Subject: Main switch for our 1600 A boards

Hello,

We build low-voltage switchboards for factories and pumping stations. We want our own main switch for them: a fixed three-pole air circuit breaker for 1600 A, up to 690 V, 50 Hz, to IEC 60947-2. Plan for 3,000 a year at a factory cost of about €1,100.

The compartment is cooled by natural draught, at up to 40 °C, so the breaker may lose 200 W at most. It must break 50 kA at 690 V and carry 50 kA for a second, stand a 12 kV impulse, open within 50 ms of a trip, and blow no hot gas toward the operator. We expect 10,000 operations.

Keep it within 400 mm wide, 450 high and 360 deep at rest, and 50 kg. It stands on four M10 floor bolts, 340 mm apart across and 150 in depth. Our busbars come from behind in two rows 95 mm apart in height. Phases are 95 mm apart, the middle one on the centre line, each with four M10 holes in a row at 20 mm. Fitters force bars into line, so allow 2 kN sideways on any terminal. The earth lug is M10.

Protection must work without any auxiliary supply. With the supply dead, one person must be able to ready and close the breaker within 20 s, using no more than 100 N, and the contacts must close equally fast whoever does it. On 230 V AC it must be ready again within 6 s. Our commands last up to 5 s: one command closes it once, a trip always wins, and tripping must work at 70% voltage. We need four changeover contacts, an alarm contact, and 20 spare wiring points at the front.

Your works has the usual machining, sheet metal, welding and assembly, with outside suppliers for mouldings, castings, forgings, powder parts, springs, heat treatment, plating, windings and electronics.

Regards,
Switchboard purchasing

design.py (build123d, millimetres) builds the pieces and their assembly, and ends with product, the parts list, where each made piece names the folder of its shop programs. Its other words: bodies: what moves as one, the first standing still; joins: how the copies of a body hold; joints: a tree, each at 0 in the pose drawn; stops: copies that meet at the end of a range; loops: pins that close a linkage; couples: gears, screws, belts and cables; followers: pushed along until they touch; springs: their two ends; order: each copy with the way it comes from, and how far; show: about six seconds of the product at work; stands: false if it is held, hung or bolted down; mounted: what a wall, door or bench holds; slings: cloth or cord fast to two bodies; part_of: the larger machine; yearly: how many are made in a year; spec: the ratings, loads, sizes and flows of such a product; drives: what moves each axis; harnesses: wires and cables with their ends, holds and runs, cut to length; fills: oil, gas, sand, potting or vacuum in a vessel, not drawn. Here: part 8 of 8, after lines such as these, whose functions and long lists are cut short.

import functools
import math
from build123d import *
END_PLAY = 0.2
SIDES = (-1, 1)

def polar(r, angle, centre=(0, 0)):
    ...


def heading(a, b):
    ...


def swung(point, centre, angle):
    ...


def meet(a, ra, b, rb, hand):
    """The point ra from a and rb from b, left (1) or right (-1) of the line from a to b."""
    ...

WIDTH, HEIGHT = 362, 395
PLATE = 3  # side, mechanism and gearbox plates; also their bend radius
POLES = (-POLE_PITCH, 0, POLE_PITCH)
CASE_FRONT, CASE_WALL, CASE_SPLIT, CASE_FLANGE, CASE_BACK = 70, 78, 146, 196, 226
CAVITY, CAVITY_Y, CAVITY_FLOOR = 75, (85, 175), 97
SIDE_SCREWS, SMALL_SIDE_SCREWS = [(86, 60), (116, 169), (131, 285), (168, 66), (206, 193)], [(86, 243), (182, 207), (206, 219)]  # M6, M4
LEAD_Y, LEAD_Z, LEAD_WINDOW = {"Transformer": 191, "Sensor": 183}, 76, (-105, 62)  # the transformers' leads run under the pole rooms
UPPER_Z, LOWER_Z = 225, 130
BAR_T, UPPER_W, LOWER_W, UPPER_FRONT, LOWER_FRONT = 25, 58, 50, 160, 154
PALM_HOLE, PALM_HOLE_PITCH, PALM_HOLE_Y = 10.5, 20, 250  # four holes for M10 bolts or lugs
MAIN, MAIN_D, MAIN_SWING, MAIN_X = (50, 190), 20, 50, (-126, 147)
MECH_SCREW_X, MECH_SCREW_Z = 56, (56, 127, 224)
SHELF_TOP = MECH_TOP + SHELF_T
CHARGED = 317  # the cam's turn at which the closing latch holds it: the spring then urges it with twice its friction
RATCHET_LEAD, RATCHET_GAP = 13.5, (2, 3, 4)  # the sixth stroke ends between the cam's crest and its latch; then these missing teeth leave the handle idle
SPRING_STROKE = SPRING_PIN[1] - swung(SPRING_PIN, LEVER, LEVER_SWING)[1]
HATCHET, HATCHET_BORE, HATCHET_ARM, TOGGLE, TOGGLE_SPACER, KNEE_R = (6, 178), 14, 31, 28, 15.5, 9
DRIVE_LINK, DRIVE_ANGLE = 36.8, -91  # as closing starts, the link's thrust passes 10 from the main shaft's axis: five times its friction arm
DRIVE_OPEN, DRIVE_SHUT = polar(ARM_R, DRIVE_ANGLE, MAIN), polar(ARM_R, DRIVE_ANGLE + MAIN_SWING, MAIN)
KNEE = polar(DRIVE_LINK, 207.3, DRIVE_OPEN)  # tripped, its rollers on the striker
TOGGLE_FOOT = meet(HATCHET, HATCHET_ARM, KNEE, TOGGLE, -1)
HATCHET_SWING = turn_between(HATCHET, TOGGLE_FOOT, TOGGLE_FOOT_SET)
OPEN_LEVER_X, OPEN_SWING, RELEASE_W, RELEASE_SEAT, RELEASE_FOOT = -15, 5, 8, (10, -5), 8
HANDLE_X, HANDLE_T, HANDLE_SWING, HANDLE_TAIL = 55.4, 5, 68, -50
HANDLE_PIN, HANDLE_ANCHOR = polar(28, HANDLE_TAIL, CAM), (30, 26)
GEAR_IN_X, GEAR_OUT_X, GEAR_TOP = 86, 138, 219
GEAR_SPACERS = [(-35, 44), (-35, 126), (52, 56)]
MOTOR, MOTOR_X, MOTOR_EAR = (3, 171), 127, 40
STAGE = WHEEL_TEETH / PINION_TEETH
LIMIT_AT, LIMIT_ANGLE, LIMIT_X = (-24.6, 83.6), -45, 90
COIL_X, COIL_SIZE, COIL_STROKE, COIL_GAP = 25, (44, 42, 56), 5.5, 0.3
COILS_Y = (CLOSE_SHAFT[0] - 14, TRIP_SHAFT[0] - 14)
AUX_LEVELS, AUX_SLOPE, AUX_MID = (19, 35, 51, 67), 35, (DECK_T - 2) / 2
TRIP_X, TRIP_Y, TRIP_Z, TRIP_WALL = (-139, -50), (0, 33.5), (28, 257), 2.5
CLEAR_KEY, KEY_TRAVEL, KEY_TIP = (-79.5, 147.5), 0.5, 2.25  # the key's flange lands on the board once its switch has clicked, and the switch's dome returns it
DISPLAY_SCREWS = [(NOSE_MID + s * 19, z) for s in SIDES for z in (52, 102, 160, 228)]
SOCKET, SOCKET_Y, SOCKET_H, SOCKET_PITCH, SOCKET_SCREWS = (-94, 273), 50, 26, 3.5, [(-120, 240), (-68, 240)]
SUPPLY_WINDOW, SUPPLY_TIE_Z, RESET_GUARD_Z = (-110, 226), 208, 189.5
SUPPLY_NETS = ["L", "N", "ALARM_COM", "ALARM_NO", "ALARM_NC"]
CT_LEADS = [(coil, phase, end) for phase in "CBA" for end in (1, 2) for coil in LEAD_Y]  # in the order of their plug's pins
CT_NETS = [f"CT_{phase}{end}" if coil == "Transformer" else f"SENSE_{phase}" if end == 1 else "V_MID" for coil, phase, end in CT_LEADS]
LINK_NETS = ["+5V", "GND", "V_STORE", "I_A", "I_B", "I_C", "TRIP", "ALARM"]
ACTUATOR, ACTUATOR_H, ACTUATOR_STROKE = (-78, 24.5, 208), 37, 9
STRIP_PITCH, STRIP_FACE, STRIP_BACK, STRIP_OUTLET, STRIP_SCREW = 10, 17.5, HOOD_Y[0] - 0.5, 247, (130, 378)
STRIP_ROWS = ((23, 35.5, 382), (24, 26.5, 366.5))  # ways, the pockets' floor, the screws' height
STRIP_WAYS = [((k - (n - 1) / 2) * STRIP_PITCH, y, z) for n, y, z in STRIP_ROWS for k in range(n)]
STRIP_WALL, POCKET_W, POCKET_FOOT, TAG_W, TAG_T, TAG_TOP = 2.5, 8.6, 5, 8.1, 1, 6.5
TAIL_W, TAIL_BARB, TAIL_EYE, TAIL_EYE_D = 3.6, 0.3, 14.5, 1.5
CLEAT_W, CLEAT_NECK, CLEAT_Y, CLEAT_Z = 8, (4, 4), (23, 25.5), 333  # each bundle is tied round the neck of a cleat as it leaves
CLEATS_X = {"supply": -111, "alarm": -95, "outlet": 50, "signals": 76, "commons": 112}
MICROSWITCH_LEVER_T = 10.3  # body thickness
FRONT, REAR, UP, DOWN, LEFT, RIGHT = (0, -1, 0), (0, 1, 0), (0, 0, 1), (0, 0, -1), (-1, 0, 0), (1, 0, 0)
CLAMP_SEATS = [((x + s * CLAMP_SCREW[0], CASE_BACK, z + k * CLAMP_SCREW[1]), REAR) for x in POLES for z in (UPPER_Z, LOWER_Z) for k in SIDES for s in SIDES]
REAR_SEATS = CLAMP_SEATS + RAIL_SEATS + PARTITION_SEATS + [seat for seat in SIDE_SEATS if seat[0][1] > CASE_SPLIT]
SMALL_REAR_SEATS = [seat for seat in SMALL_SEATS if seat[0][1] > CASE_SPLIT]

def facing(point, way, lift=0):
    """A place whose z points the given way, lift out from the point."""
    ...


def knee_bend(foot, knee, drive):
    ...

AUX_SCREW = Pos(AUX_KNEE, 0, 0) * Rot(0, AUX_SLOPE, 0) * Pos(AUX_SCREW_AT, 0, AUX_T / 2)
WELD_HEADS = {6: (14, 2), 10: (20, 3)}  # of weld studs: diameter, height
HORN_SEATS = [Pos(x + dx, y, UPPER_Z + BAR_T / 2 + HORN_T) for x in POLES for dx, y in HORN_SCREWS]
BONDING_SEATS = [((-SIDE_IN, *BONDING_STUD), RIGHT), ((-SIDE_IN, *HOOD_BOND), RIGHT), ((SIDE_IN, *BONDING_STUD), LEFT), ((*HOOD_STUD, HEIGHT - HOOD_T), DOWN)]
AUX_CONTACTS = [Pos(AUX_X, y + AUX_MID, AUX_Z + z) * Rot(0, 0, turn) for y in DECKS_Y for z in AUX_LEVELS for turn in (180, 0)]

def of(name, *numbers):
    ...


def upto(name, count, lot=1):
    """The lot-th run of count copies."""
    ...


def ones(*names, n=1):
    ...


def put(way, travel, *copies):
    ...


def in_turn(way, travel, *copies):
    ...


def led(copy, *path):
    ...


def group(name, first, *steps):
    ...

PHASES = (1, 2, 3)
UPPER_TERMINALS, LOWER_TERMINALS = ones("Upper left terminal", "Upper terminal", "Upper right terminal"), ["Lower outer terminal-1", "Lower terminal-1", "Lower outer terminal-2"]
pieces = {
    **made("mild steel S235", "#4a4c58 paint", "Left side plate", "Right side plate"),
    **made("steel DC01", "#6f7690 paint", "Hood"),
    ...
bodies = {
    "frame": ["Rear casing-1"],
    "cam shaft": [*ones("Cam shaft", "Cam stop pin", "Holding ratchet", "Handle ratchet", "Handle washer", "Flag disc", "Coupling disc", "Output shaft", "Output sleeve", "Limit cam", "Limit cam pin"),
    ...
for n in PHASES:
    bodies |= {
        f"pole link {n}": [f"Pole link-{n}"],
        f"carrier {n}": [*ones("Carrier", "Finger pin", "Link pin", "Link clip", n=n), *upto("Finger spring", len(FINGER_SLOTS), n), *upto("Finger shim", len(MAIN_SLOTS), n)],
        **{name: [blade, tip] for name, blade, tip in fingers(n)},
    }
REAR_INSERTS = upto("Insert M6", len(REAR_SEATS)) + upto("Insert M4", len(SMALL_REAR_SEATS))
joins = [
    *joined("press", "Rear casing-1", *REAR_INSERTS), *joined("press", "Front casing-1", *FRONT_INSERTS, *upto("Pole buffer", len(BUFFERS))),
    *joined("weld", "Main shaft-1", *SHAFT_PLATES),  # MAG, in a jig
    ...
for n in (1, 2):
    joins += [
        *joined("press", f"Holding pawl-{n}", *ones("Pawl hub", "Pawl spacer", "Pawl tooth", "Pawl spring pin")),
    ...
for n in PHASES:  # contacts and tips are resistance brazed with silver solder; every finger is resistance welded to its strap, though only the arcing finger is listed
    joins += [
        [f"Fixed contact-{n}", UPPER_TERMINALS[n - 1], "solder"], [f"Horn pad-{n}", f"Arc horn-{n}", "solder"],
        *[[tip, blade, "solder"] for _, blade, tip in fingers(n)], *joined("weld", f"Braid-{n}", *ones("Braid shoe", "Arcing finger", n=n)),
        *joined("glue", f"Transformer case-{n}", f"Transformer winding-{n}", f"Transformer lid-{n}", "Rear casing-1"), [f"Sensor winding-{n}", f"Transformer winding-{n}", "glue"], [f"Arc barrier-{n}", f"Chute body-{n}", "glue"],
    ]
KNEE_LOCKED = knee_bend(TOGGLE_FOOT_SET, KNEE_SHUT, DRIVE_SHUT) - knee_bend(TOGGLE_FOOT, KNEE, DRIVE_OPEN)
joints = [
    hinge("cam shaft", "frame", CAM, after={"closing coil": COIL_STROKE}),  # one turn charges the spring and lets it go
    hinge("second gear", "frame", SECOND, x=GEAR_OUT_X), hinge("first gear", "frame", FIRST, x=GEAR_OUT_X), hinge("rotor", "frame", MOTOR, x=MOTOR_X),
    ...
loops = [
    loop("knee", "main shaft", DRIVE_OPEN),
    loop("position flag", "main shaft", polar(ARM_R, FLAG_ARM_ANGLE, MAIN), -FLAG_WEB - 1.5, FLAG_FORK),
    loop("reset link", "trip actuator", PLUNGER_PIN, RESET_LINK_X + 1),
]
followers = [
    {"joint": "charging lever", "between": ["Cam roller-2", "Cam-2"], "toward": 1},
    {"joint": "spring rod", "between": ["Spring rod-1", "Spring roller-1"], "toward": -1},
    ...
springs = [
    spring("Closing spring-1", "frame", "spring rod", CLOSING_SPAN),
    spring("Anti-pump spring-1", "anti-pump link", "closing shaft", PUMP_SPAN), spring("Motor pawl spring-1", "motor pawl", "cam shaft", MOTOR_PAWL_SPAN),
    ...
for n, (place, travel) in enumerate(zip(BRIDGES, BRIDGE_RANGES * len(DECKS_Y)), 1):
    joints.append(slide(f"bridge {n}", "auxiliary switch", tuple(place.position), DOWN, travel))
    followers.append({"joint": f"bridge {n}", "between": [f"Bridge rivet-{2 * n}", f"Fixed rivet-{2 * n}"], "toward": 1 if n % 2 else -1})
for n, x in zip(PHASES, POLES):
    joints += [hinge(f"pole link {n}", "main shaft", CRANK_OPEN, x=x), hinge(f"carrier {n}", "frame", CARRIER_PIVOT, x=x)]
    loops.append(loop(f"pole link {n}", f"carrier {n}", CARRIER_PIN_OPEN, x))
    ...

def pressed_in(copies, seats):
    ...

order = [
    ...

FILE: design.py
    group("reset", "Reset bracket-1", put(FRONT, 40, "@reset lever"), put(UP, 40, "Reset spacer-1"), put(LEFT, 20, "Reset pivot-1")),
    group("actuator", "Actuator frame-1", *in_turn(DOWN, 50, "Actuator core-1", "@actuator bobbin")),
    group("trip front", "Trip unit case-1", put(REAR, 90, "Keypad-1", "Clear key-1"), put(REAR, 90, "@display board"), put(REAR, 90, *upto("Display board screw", len(DISPLAY_SCREWS))), put(FRONT, 20, "Key flap-1"),
          put(LEFT, 30, "Flap pin-1"), put(RIGHT, 30, "Flap pin-2")),
    group("trip unit", "Trip unit back-1", put(FRONT, 40, "@actuator"), put(RIGHT, 40, *upto("Actuator screw", 2)),
          put(FRONT, 40, "@reset"), put(REAR, 30, *upto("Reset screw", 2)), put(RIGHT, 70, "Plunger pin-1"), put(FRONT, 40, "Power board-1"), put(FRONT, 40, *upto("Power board screw", 4)),
          put(REAR, 40, "@socket"), put(REAR, 40, *upto("Socket plate screw", 2)), put(FRONT, 50, "@trip front"), put(REAR, 60, *upto("Trip case screw", 3))),
    group("hood", "Hood-1", {"put": upto("Clinch nut", 2), "path": [(0, 10, 0), (0, 0, -70)]}, *in_turn(DOWN, 70, *ones("Bonding stud", "Bonding nut", n=4))),
    group("terminal strip", "Terminal strip-1", put(UP, 40, *upto("Strip tag", len(STRIP_WAYS))), put(FRONT, 40, *upto("Terminal screw", len(STRIP_WAYS)))),
    # the poles
    {"put": ["Rear casing-1"]}, *pressed_in(REAR_INSERTS, REAR_SEATS + SMALL_REAR_SEATS), put(REAR, 70, "Rear rail-1"), put(DOWN, 30, *upto("Rail bolt", 2)),
    *in_turn(FRONT, 80, *[f"@core {n}" for n in PHASES]), *in_turn(REAR, 110, *[f"@upper terminal {n}" for n in PHASES]), put(REAR, 120, *LOWER_TERMINALS),
    {"put": upto("Top clamp", 6), "path": [(0, 0, 2.3), (0, 50, 0)]}, {"put": upto("Bottom clamp", 6), "path": [(0, 0, -2.3), (0, 50, 0)]},
    *[put(REAR, 60, *upto(name, len(CLAMP_SEATS))) for name in ("Clamp washer", "Clamp lock washer", "Clamp screw")],
    *in_turn(FRONT, 50, *[f"@horn {n}" for n in PHASES]), *[put(UP, 80, *upto(name, len(HORN_SEATS))) for name in ("Horn lock washer", "Horn screw")],
    *in_turn(FRONT, 60, *[f"@moving pole {n}" for n in PHASES]), put(FRONT, 100, *upto("Shoe washer", 6)), put(FRONT, 120, *upto("Shoe screw", 6)),
    put(FRONT, 120, "@front casing"), put(FRONT, 40, *upto("Casing washer", 4)), put(FRONT, 120, *upto("Casing screw", 4)),
    *in_turn(UP, 90, *[f"@chute {n}" for n in PHASES]), put(FRONT, 110, *upto("Chute cap", 3)), put(UP, 30, *upto("Chute washer", 3)), put(UP, 30, *upto("Chute screw", 3)),
    # the mechanism and what works it
    put(FRONT, 60, "@mechanism"), led("Mechanism bolt-1", (0, -15, 0), (-14, 0, 0), (0, -130, 0)), put(FRONT, 140, *upto("Mechanism bolt", 6)[1:]),
    put(FRONT, 120, *upto("Shelf washer", 2)), put(FRONT, 130, *upto("Shelf ear screw", 2)),
    put(FRONT, 110, *upto("Bearing cap", 2)), put(FRONT, 120, *upto("Cap washer", 4)), put(FRONT, 130, *upto("Cap screw", 4)),
    led("Middle pin-1", (-62, 0, 0), (0, -130, 0)), led("Pin keeper-1", (-34, 0, 0), (0, -32, 0), (-8, 0, 0), (0, -100, 0)), put(LEFT, 120, *upto("Keeper lock washer", 2)), put(LEFT, 120, *upto("Keeper screw", 2)),
    led("Link pin-4", (20, 0, 0), (0, -130, 0)), led("Link pin-5", (-20, 0, 0), (0, -130, 0)), *[led(copy, (0, 0, -12), (0, -130, 0)) for copy in of("Link clip", 4, 5)],
    put(FRONT, 130, "@damper"),
    *in_turn(RIGHT, 130, "Handle ratchet-1", "Handle washer-1", "@handle"), put(DOWN, 110, "Shaft clip-2"), put(RIGHT, 130, "Handle spring-1"), put((0, *polar(1, heading(HANDLE_PIN, HANDLE_ANCHOR))), 30, "Stud clip-5"),
    *in_turn(UP, 130, "@coil 1", "@coil 2"), *[put(UP, 120, *upto(name, 4)) for name in ("Coil washer", "Coil lock washer", "Coil bolt")],
    put(RIGHT, 60, "@right side"), put(LEFT, 60, "@left side"),
    *[put((s, 0, 0), 50, *upto(name, len(SIDE_SCREWS), lot)) for name in ("Side washer", "Side lock washer", "Side bolt") for lot, s in enumerate(SIDES, 1)],
    *[put((s, 0, 0), 50, *upto(name, len(SMALL_SIDE_SCREWS), lot)) for name in ("Small side washer", "Small side lock washer", "Small side bolt") for lot, s in enumerate(SIDES, 1)],
    put(FRONT, 140, *upto("Tie washer", 4, 2)), put(FRONT, 290, *upto("Tie bolt", 4)), *[put(REAR, 70, *upto(name, 4)) for name in ("Tie washer", "Tie lock washer", "Tie nut")], put(FRONT, 140, *upto("Ear screw", 2)),
    put(FRONT, 140, "@motor drive"), put(RIGHT, 60, *upto("Gearbox bolt", 3)),
    put(FRONT, 40, "Handle grip-1"), *[led(pin, (20, 0, 0), (0, -30, 0)) for pin in upto("Grip pin", 2)],
    led("@auxiliary switch", (0, 0, 18), (0, -10, 0), (0, 0, 60), (0, -130, 0)), *[put(UP, 190, *upto(name, 2)) for name in ("Bracket lock washer", "Bracket screw")],
    put(FRONT, 140, *upto("Trip pillar", 2)), led("@trip unit", (0, -1, 0), (0, -6, 4), (0, -15, 0), (-3, 0, 0), (0, -110, 0)), put(FRONT, 140, *upto("Trip ear screw", 2), "Trip foot screw-1"),
    # hood and terminal strip
    put(UP, 80, "@hood"), put(UP, 20, *upto("Hood rivet", 4), *upto("Hood rivet mandrel", 4)), *in_turn(FRONT, 110, "Strip backing-1", "@terminal strip"), put(FRONT, 110, *upto("Strip washer", 2)), put(FRONT, 110, *upto("Strip screw", 2)),
]
order[:0] = [
    group("display board", "Display board-1", put(FRONT, 20, "Display-1")), group("socket", "Socket plate-1", put(FRONT, 20, "Trip socket-1"), put(REAR, 20, *upto("Socket screw", 2))),
    group("left side", "Left side plate-1", *in_turn(LEFT, 50, "Earth stud-1", *upto("Earth washer", 2), "Earth nut-1"), *[put(RIGHT, 40, *upto(name, 2)) for name in ("Bonding stud", "Bonding nut")]),
    group("right side", "Right side plate-1", *in_turn(LEFT, 40, *ones("Bonding stud", "Bonding nut", n=3))),
]


# Supplies and loads. Main circuit: 690 V, 1600 A, upper terminal - fingers - braids - lower terminal; the frame is earthed at the M10 stud,
# and the mechanism, the right side plate, the motor drive and the hood by straps. At 1600 A each pole's transformer gives
# the power board 0.5 A to run on, and its Rogowski coil 0.22 V to measure; that board feeds the trip actuator
# (24 V, a 10 ms pulse of 0.7 A peak from its store capacitor) and the display board (5 V, 0.1 A).
# The switchboard feeds 230 V, 50 Hz through its 6 A fuse to the strip:
#   1, 2     trip unit's supply, 0.05 A, through the trip socket to the power board's fuse
#   12 to 14 trip unit's alarm contact, 3 A, through the trip socket to the power board's relay: common, make, break
#   29, 30   shunt coil, 1.2 A, through its rectifier and a make contact of the third auxiliary deck, which cuts it off as the breaker opens
#   31, 32   closing coil, 0.6 A, through its thermal fuse and rectifier; it is short-time rated and warms 3 K a second, so the switchboard's command must end within 10 s.
#            While it is pulled it keeps the anti-pump link off its peg
#   33       "spring charged" signal, 0.1 A, from 34 through the limit switch's make contact
#   34, 35   charging motor, 0.6 A, through the limit switch
#   36 to 47 four changeover contacts, 3 A, of the auxiliary switch: break, common, make
def tags(*numbers):
    """The strip's solder tags, each wire hooked through its eye: odd numbers in the lower row, even ones in the upper."""
    tails = {str(n): ((n - 24) * STRIP_PITCH / 2, STRIP_ROWS[n % 2][1] - TAG_T, STRIP_ROWS[n % 2][2] - TAIL_EYE - TAIL_W / 2) for n in numbers}
    x, y, z = [sum(axis) / len(tails) for axis in zip(*tails.values())]
    return {"on": "Terminal strip-1", "by": "solder", "at": (x, y - TAIL_EYE_D, z), "out": DOWN, "row": RIGHT, "pins": tails}


def strip_tie(cleat, bundle):
    return {"tie": "Terminal strip-1", "at": (CLEATS_X[cleat], CLEAT_Y[1] + bundle / 2 + 0.3, CLEAT_Z), "along": DOWN}


def aux_end(deck, level, s):
    """Fork terminals on the left; bare wire under the washer on the right and at the lowest level."""
    k, fork = 2 * (len(AUX_LEVELS) * deck + level) + (s > 0), s < 0 and level > 0
    out, up = polar(1, -AUX_SLOPE * (level > 0)), polar(1, 90 - AUX_SLOPE)
    return {"on": f"Auxiliary contact-{k + 1}", "by": "fork M3" if fork else "screw", "at": tuple((AUX_CONTACTS[k] * AUX_SCREW * Pos(0 if fork else 3.5, 0, 0)).position),
            "out": (s * out[0], 0, out[1]), "row": (s * up[0], 0, up[1]), "after": "Deck foot screw-1"}


def limit_end(u, v, way):
    return {"on": "Limit switch-1", "by": "solder", "at": (LIMIT_X + MICROSWITCH_LEVER_T / 2, *swung((LIMIT_AT[0] + u, LIMIT_AT[1] + v), LIMIT_AT, LIMIT_ANGLE)), "out": (0, *polar(1, way))}


def leads(on, at, out, row, by="lead"):  # a coil's or motor's own leads are drawn from where they leave it
    return {"on": on, "by": by, "at": at, "out": out, "row": row, "pitch": 2.5}


def socket_end(s):
    """The five right-hand ways of the trip socket, above (1) or below (-1)."""
    return {"on": "Trip socket-1", "by": "spring", "at": (SOCKET[0] + 1.5 * SOCKET_PITCH, SOCKET_Y - 5.5, SOCKET[1] + s * SOCKET_H / 2), "out": (0, 0, s), "row": RIGHT, "pitch": SOCKET_PITCH}


def bonding_end(n, out):
    at, way = BONDING_SEATS[n - 1]
    return {"on": f"Bonding nut-{n}", "by": "ring M6", "at": tuple(facing(at, way, WELD_HEADS[6][1]).position), "out": out, "row": way}


def mechanism_end(s, plate):
    return {"on": plate, "by": "ring M6", "at": (s * MECH_SCREW_X, CASE_FRONT - PLATE, MECH_SCREW_Z[0]), "out": (s * 0.8, 0, -0.6), "row": FRONT}


def earth_strap(name, after, start, end, *way):
    return {"name": name, "after": after, "ends": {"part": start, "frame": end}, "runs": [["part", *way, "frame"]], "wires": [["PE", "part.1", "frame.1", "2.5 mm2 green-yellow"]]}


def wire(net, start, end, colour, amps, section=0.5):
    return [net, start, end, f"{section} mm2 {colour}", amps]


CHANGEOVERS = [(36, 0, 2), (39, 1, 2), (42, 1, 0), (45, 2, 0)]  # first terminal, deck, level of the break contact
ROWS = ("upper", "lower")
LEAD_COLOURS = {"A": "yellow", "B": "green", "C": "red", "Transformer": "black", "Sensor": "white"}
LEFT_TAILS = {(0, 2): 55, (0, 3): 38, (1, 0): 90, (1, 1): 70, (1, 2): 55, (1, 3): 36, (2, 0): 90, (2, 1): 75, (2, 3): 41}  # deck and level: free length
RIGHT_TAILS = {(0, 3): 42, (1, 1): 70, (1, 3): 34, (2, 1): 70, (2, 3): 35}
harnesses = [
    {"name": "Control", "after": "@auxiliary switch",
     "ends": {"strip": tags(29, 31, 32, 33, 34, 35), **{row: tags(*[n + k for n, _, _ in CHANGEOVERS[odd::2] for k in (0, 2)]) for odd, row in enumerate(ROWS)},
              **{name: leads(f"Coil case-{n}", (COIL_X + COIL_SIZE[0] / 2, y, SHELF_TOP + 2.5), RIGHT, REAR) for n, name, y in zip((1, 2), ("closing", "shunt"), COILS_Y)},
              **{f"left{deck}{level}": aux_end(deck, level, -1) for deck, level in LEFT_TAILS},
              "motor": leads("Motor bridge-1", (68, MOTOR[0] - 19, MOTOR[1] - 8), (0.3, -0.6, -0.75), RIGHT), "common": limit_end(-9, -15.5, 120), "break": limit_end(21.5, 4.5, -60), "make": limit_end(21.5, -1.5, -60)},
     "holds": {"cleat": strip_tie("outlet", 7.5), "outlet": {"at": (51, 29, 319), "along": DOWN}, "signals": strip_tie("signals", 6),
               "fan": {"at": (62, 36, 305), "along": DOWN}, "coils": {"at": (57, 13, 250), "along": (0.3, -0.65, -0.7)},
               "bracket": {"tie": "Auxiliary bracket-1", "at": (95, -24, 217), "along": (0.9, -0.2, -0.35)}, "fork": {"at": (119, -47, 153), "along": (-0.65, 0, -0.75)},
               "spacer": {"tie": "Gear spacer-2", "at": (99, -43.5, 127), "along": (-0.55, 0, -0.85)}, "switch": {"at": (91, -47, 107), "along": (-0.2, 0, -1)}},
     "runs": [["strip", 28, "cleat", 14.5, "outlet", 23, "fan"], ["upper", 36, "signals"], ["lower", 30, "signals"], ["signals", 35, "fan"], *[["fan", length, f"left{deck}{level}"] for (deck, level), length in LEFT_TAILS.items()],
              {"via": ["outlet", 75, (52, 29, 285), "coils", 66, (72, -15, 229), "bracket", 97, (119, -37, 205), (132, -49, 182), "fork", 34, "spacer", 23, "switch"], "cover": "white sleeve"},
              ["coils", 42, "closing"], ["coils", 42, "shunt"], {"via": ["fork", 64, (106, -42, 158), (78, -26, 159), "motor"], "cover": "white sleeve"},
              ["switch", 28, "common"], ["switch", 90, (92, -40, 76), (93, -16, 58), "break"], ["switch", 87, (98, -40, 76), (97, -22, 57), "make"]],
     "wires": [wire("29", "strip.29", "shunt.1", "black", 1.2), wire("shunt return", "shunt.2", "left23.1", "black", 1.2),
               wire("31", "strip.31", "closing.1", "black", 0.6), wire("32", "closing.2", "strip.32", "black", 0.6),
               wire("33", "make.1", "strip.33", "600 V white", 0.1, 1), wire("34", "strip.34", "common.1", "600 V white", 0.6, 1),
               wire("motor", "break.1", "motor.1", "600 V blue", 0.6, 1), wire("35", "motor.2", "strip.35", "600 V blue", 0.6, 1),
               *[wire(str(n + 2 * k), f"{ROWS[n % 2]}.{n + 2 * k}", f"left{deck}{level + k}.1", ("red", "green", "black")[deck], 3) for n, deck, level in CHANGEOVERS for k in (0, 1)]]},
    {"name": "Commons", "after": "@auxiliary switch",
     "ends": {"strip": tags(30, *[n + 1 for n, _, _ in CHANGEOVERS]), **{f"right{deck}{level}": aux_end(deck, level, 1) for deck, level in LEFT_TAILS}},
     "holds": {"outlet": strip_tie("commons", 5), "fan": {"at": (135, 48, 305), "along": DOWN}},
     "runs": [["strip", 55, "outlet", 46, "fan"], *[["fan", length, f"right{deck}{level}"] for (deck, level), length in RIGHT_TAILS.items()],
              *[[f"right{deck}{level + 1}", 27 if level else 23, f"right{deck}{level}"] for _, deck, level in CHANGEOVERS]],
     "wires": [wire("30", "strip.30", "right23.1", "black", 1.2),
               *[wire(str(n + 1), start, f"right{deck}{level + 1}.1", "black", 3) for n, deck, level in CHANGEOVERS for start in (f"strip.{n + 1}", f"right{deck}{level}.1")]]},
    {"name": "Trip unit", "after": "@trip unit",
     "ends": {"supply": tags(1, 2), "alarm": tags(12, 13, 14), "socket": socket_end(1)},
     "holds": {"left": strip_tie("supply", 4), "right": strip_tie("alarm", 4)},
     "runs": [["supply", 26, "left"], ["alarm", 60, "right"], {"via": ["left", 58, "socket"], "cover": "sleeve"},
              {"via": ["right", 115, (-82, 24, 311), (-62, 28, 297), (-70, 42, 310), "socket"], "cover": "white ties"}],
     "wires": [*[wire(net, f"supply.{k}", f"socket.{k}", "black", 0.05) for k, net in enumerate(SUPPLY_NETS[:2], 1)],
               *[wire(net, f"alarm.{k + 9}", f"socket.{k}", "red", 3) for k, net in enumerate(SUPPLY_NETS[2:], 3)]]},
    {"name": "Trip supply", "after": "Power board screw-1",
     "ends": {"socket": socket_end(-1), "board": {"board": "Power board-1", "ref": "J1"}},
     "holds": {"back": {"tie": "Trip unit back-1", "at": (SUPPLY_WINDOW[0], TRIP_Y[1] - 2.8, SUPPLY_TIE_Z), "along": DOWN}},
     "runs": [{"via": ["socket", 78, (-104, 48, 236), (SUPPLY_WINDOW[0], 35, SUPPLY_WINDOW[1]), "back", 41, (-108, 26, 190), "board"], "cover": "sleeve"}],
     "wires": [wire(net, f"socket.{k}", f"board.{k}", *(("black", 0.05) if k < 3 else ("red", 3))) for k, net in enumerate(SUPPLY_NETS, 1)]},
    {"name": "Actuator", "after": "Power board screw-1",
     "ends": {"coil": leads("Actuator winding-1", (ACTUATOR[0], ACTUATOR[1] - 7.7, 232), FRONT, RIGHT), "board": {"board": "Power board-1", "ref": "J3"}},
     "runs": [{"via": ["coil", 150, (-74, 8, 220), (-67, 8, 180), (-67, 7, 125), "board"], "cover": "twisted"}],
     "wires": [["+24V", "coil.1", "board.1", "AWG24 red", 0.7], ["COIL", "coil.2", "board.2", "AWG24 black", 0.7]]},
    {"name": "Board link", "after": "Power board screw-1",
     "ends": {"power": {"board": "Power board-1", "ref": "J4"}, "display": {"board": "Display board-1", "ref": "J1"}},
     "runs": [["power", 115, (-105, -2, 105), (-100, -14, 118), (-97, -8, 145), "display"]],
     "wires": [[net, f"power.{k}", f"display.{k}", "AWG26 " + {"+5V": "red", "GND": "black"}.get(net, "white"), 0.1] for k, net in enumerate(LINK_NETS, 1)]},

    {"name": "Transformers", "after": "Rail bolt-1",  # the leads go in with their transformers
     "ends": {**{f"{coil} {phase}": leads(f"{coil} winding-{n}", (x, y, LOWER_Z - BAR_T / 2 - 10), DOWN, RIGHT) for phase, n, x in zip("ABC", PHASES, POLES) for coil, y in LEAD_Y.items()},
              "board": {"board": "Power board-1", "ref": "J2", "fitted_in_place": True}},  # the three poles' crimped leads are pushed into one housing once they are laid
     "holds": {**{f"floor {phase}": {"by": "glue", "on": "Rear casing-1", "at": (x, CASE_SPLIT + 4.5, CAVITY_FLOOR - 3), "along": DOWN, "after": "@core 3"} for phase, x in zip("ABC", POLES)},
               "two": {"at": (-25, CASE_SPLIT + 8, LEAD_Z), "along": LEFT}, "three": {"at": (LEAD_WINDOW[0] + 5, CASE_SPLIT - 12, LEAD_WINDOW[1] + 5), "along": FRONT}},
     "runs": [*[{"via": [f"{coil} {phase}", length, f"floor {phase}"], "cover": "twisted"} for phase in "ABC" for coil, length in zip(LEAD_Y, (50, 41))],
              *[{"via": [f"floor {phase}", length, fork], "cover": "twisted"} for phase, length, fork in (("A", 37, "three"), ("B", 38, "two"), ("C", 145, "two"))],
              {"via": ["two", 90, (-70, CASE_SPLIT + 8, LEAD_Z), "three", 120, "board"], "cover": "sleeve"}],
     "wires": [[net, f"{coil} {phase}.{end}", f"board.{k}", "AWG26 PTFE " + LEAD_COLOURS[phase if end == 1 else coil], 0.5 if coil == "Transformer" else 0.001]
               for k, (net, (coil, phase, end)) in enumerate(zip(CT_NETS, CT_LEADS), 1)]},
    earth_strap("Earth", "@left side", mechanism_end(-1, "Left mechanism plate-1"), bonding_end(1, FRONT), 115),
    earth_strap("Right side earth", "@left side", bonding_end(3, REAR), bonding_end(1, REAR), 316, (120, 135, 18), (-120, 135, 18)),
    earth_strap("Motor earth", "@motor drive", {"on": "Inner gear plate-1", "by": "ring M5", "at": (GEAR_IN_X, *GEAR_SPACERS[2]), "out": DOWN, "row": LEFT}, bonding_end(3, FRONT), 115),
    earth_strap("Hood earth", "@hood", bonding_end(4, FRONT), bonding_end(2, FRONT), 120),
]


def toggle(latch_link, main_shaft):
    """The toggle's two joints where the latch link and the main shaft stand so, with the knee bent."""
    foot, drive = swung(TOGGLE_FOOT, HATCHET, latch_link), swung(DRIVE_OPEN, MAIN, main_shaft)
    return {"latch link": latch_link, "knee": knee_bend(foot, meet(foot, TOGGLE, drive, DRIVE_LINK, -1), drive) - knee_bend(TOGGLE_FOOT, KNEE, DRIVE_OPEN)}


def move(seconds, values, steady=False):
    return {"move": values, "seconds": seconds, "steady": steady}


show = [
    move(0.2, {"open button": -OPEN_SWING}), move(0.2, {"open button": 0}), move(0.5, {"handle": HANDLE_SWING, "cam shaft": HANDLE_SWING - RATCHET_LEAD}), move(0.5, {"handle": 0}), move(1.2, {"cam shaft": CHARGED}),
    *[move(0.1, toggle(HATCHET_SWING * k / 5, 0), True) for k in range(1, 6)],
    move(0.3, {"closing coil": COIL_STROKE}), *[move(0.15, toggle(HATCHET_SWING, turn) | {"cam shaft": CHARGED + cam}, True) for turn, cam in ((10, 11), (35, 24))],
    move(0.3, {"latch link": HATCHET_SWING, "knee": KNEE_LOCKED, "cam shaft": CHARGED + 40}, True), move(0.2, {"cam shaft": 360}), move(0.8, {"closing coil": 0}),
    move(0.15, {"shunt coil": COIL_STROKE}), move(0.15, {"trip actuator": ACTUATOR_STROKE}), *[move(0.15, {"latch link": at, "knee": KNEE_LOCKED + kicked}, True) for at, kicked in ((33, 11), (22, 21), (8, 29))],
    move(0.1, toggle(0, 0), True), move(0.3, {"trip actuator": 0}), move(0.3, {"shunt coil": 0}),
]

product = {
    "name": "Fixed air circuit breaker, 1600 A, three poles",
    "yearly": 3000,
    "pieces": pieces,
    "bodies": bodies,
    "joins": joins,
    "joints": joints,
    "loops": loops,
    "followers": followers,
    "springs": springs,
    "couples": [
        {"follows": "second gear", "drive": "cam shaft", "ratio": -STAGE, "between": ["Second pinion-1", "Output wheel-1"]},
        {"follows": "first gear", "drive": "second gear", "ratio": -STAGE, "between": ["First pinion-1", "Gear wheel-2"]},
        {"follows": "rotor", "drive": "first gear", "ratio": -STAGE, "between": ["Motor rotor-1", "Gear wheel-1"]},
    ],
    "stops": [
        {"joint": "handle", "at": 0, "between": ["Handle arm-1", "Post-3"]},
        {"joint": "handle", "at": HANDLE_SWING, "between": ["Handle arm-1", "Post-4"]},
        {"joint": "spring rod", "at": 0, "between": ["Closing buffer-1", "Spring sleeve-1"]},
        {"joint": "main shaft", "at": 0, "between": ["Carrier-2", "Pole buffer-3"]},
        {"joint": "trip shaft", "at": 0, "between": ["Bite pin-1", "Bite screw-1"]},
        {"joint": "latch link", "at": HATCHET_SWING, "between": ["Latch link-1", "Kicker pin-1"]},
        {"joint": "knee", "at": KNEE_LOCKED, "between": ["Knuckle pin-1", "Toggle plate-1"]},
        {"joint": "clear key", "at": -END_PLAY, "between": ["Clear key-1", "Trip unit case-1"]},
        {"joint": "clear key", "at": KEY_TRAVEL, "between": ["Clear key-1", "Display board-1"]},
    ],
    "slings": [[f"Braid-{n}", f"arcing finger {n}", "frame"] for n in PHASES],
    "drives": [
        {"joint": "cam shaft", "by": ["Motor stator-1", "Motor rotor-1"], "rated": 15, "peak": 17, "speed": 74, "brake": False},
        {"joint": "closing coil", "by": ["Coil winding-1", "Coil plunger-1"], "rated": 25, "peak": 45, "speed": 300, "brake": False},  # plain solenoids: 3700 ampere-turns pull 35 N at full gap
        {"joint": "shunt coil", "by": ["Coil winding-2", "Coil plunger-2"], "rated": 25, "peak": 65, "speed": 300, "brake": False},  # 5280 ampere-turns; the yoke saturates before it pulls more than the peak
        {"joint": "trip actuator", "by": ["Actuator winding-1", "Actuator armature-1"], "rated": 15, "peak": 22, "speed": 1500, "brake": False},  # the winding cancels the magnets' hold, and the actuator's own spring gives these forces
    ],
    "fills": [{"in": f"Transformer case-{n}", "of": "epoxy potting", "litres": 0.009} for n in PHASES],  # to the rim: solid insulation between the windings and the bar
    "harnesses": harnesses,
    "order": order,
    "show": show,
    "stands": False,
    "mounted": ["Left side plate-1", "Right side plate-1"],  # the bolts through their feet belong to the switchboard or the pallet
    "part_of": "low-voltage switchboard",
    # The main circuit has the 14 of air that IEC 60947-1 asks for 12 kV, from pole to pole and to the frame.
    "spec": {"grams": 42000, "size": [WIDTH, None, None], "volts": 690, "amps": 1600, "hz": 50, "ka": 50, "bil_kv": 12, "watts_lost": 170, "cooling": "AN",
             "loads": [{"joint": "handle", "newtons": 250}, {"on": UPPER_TERMINALS[1], "newtons": 2000, "way": RIGHT, "at": (0, PALM_HOLE_Y, UPPER_Z)}],
             "work": [{"drive": "cam shaft", "by": "motor", "out": "spring rod", "travel": round(SPRING_STROKE), "newtons": 1230, "rated": 15000}],
             "mates": [[copy, "lug M10"] for copy in UPPER_TERMINALS + LOWER_TERMINALS]},
}
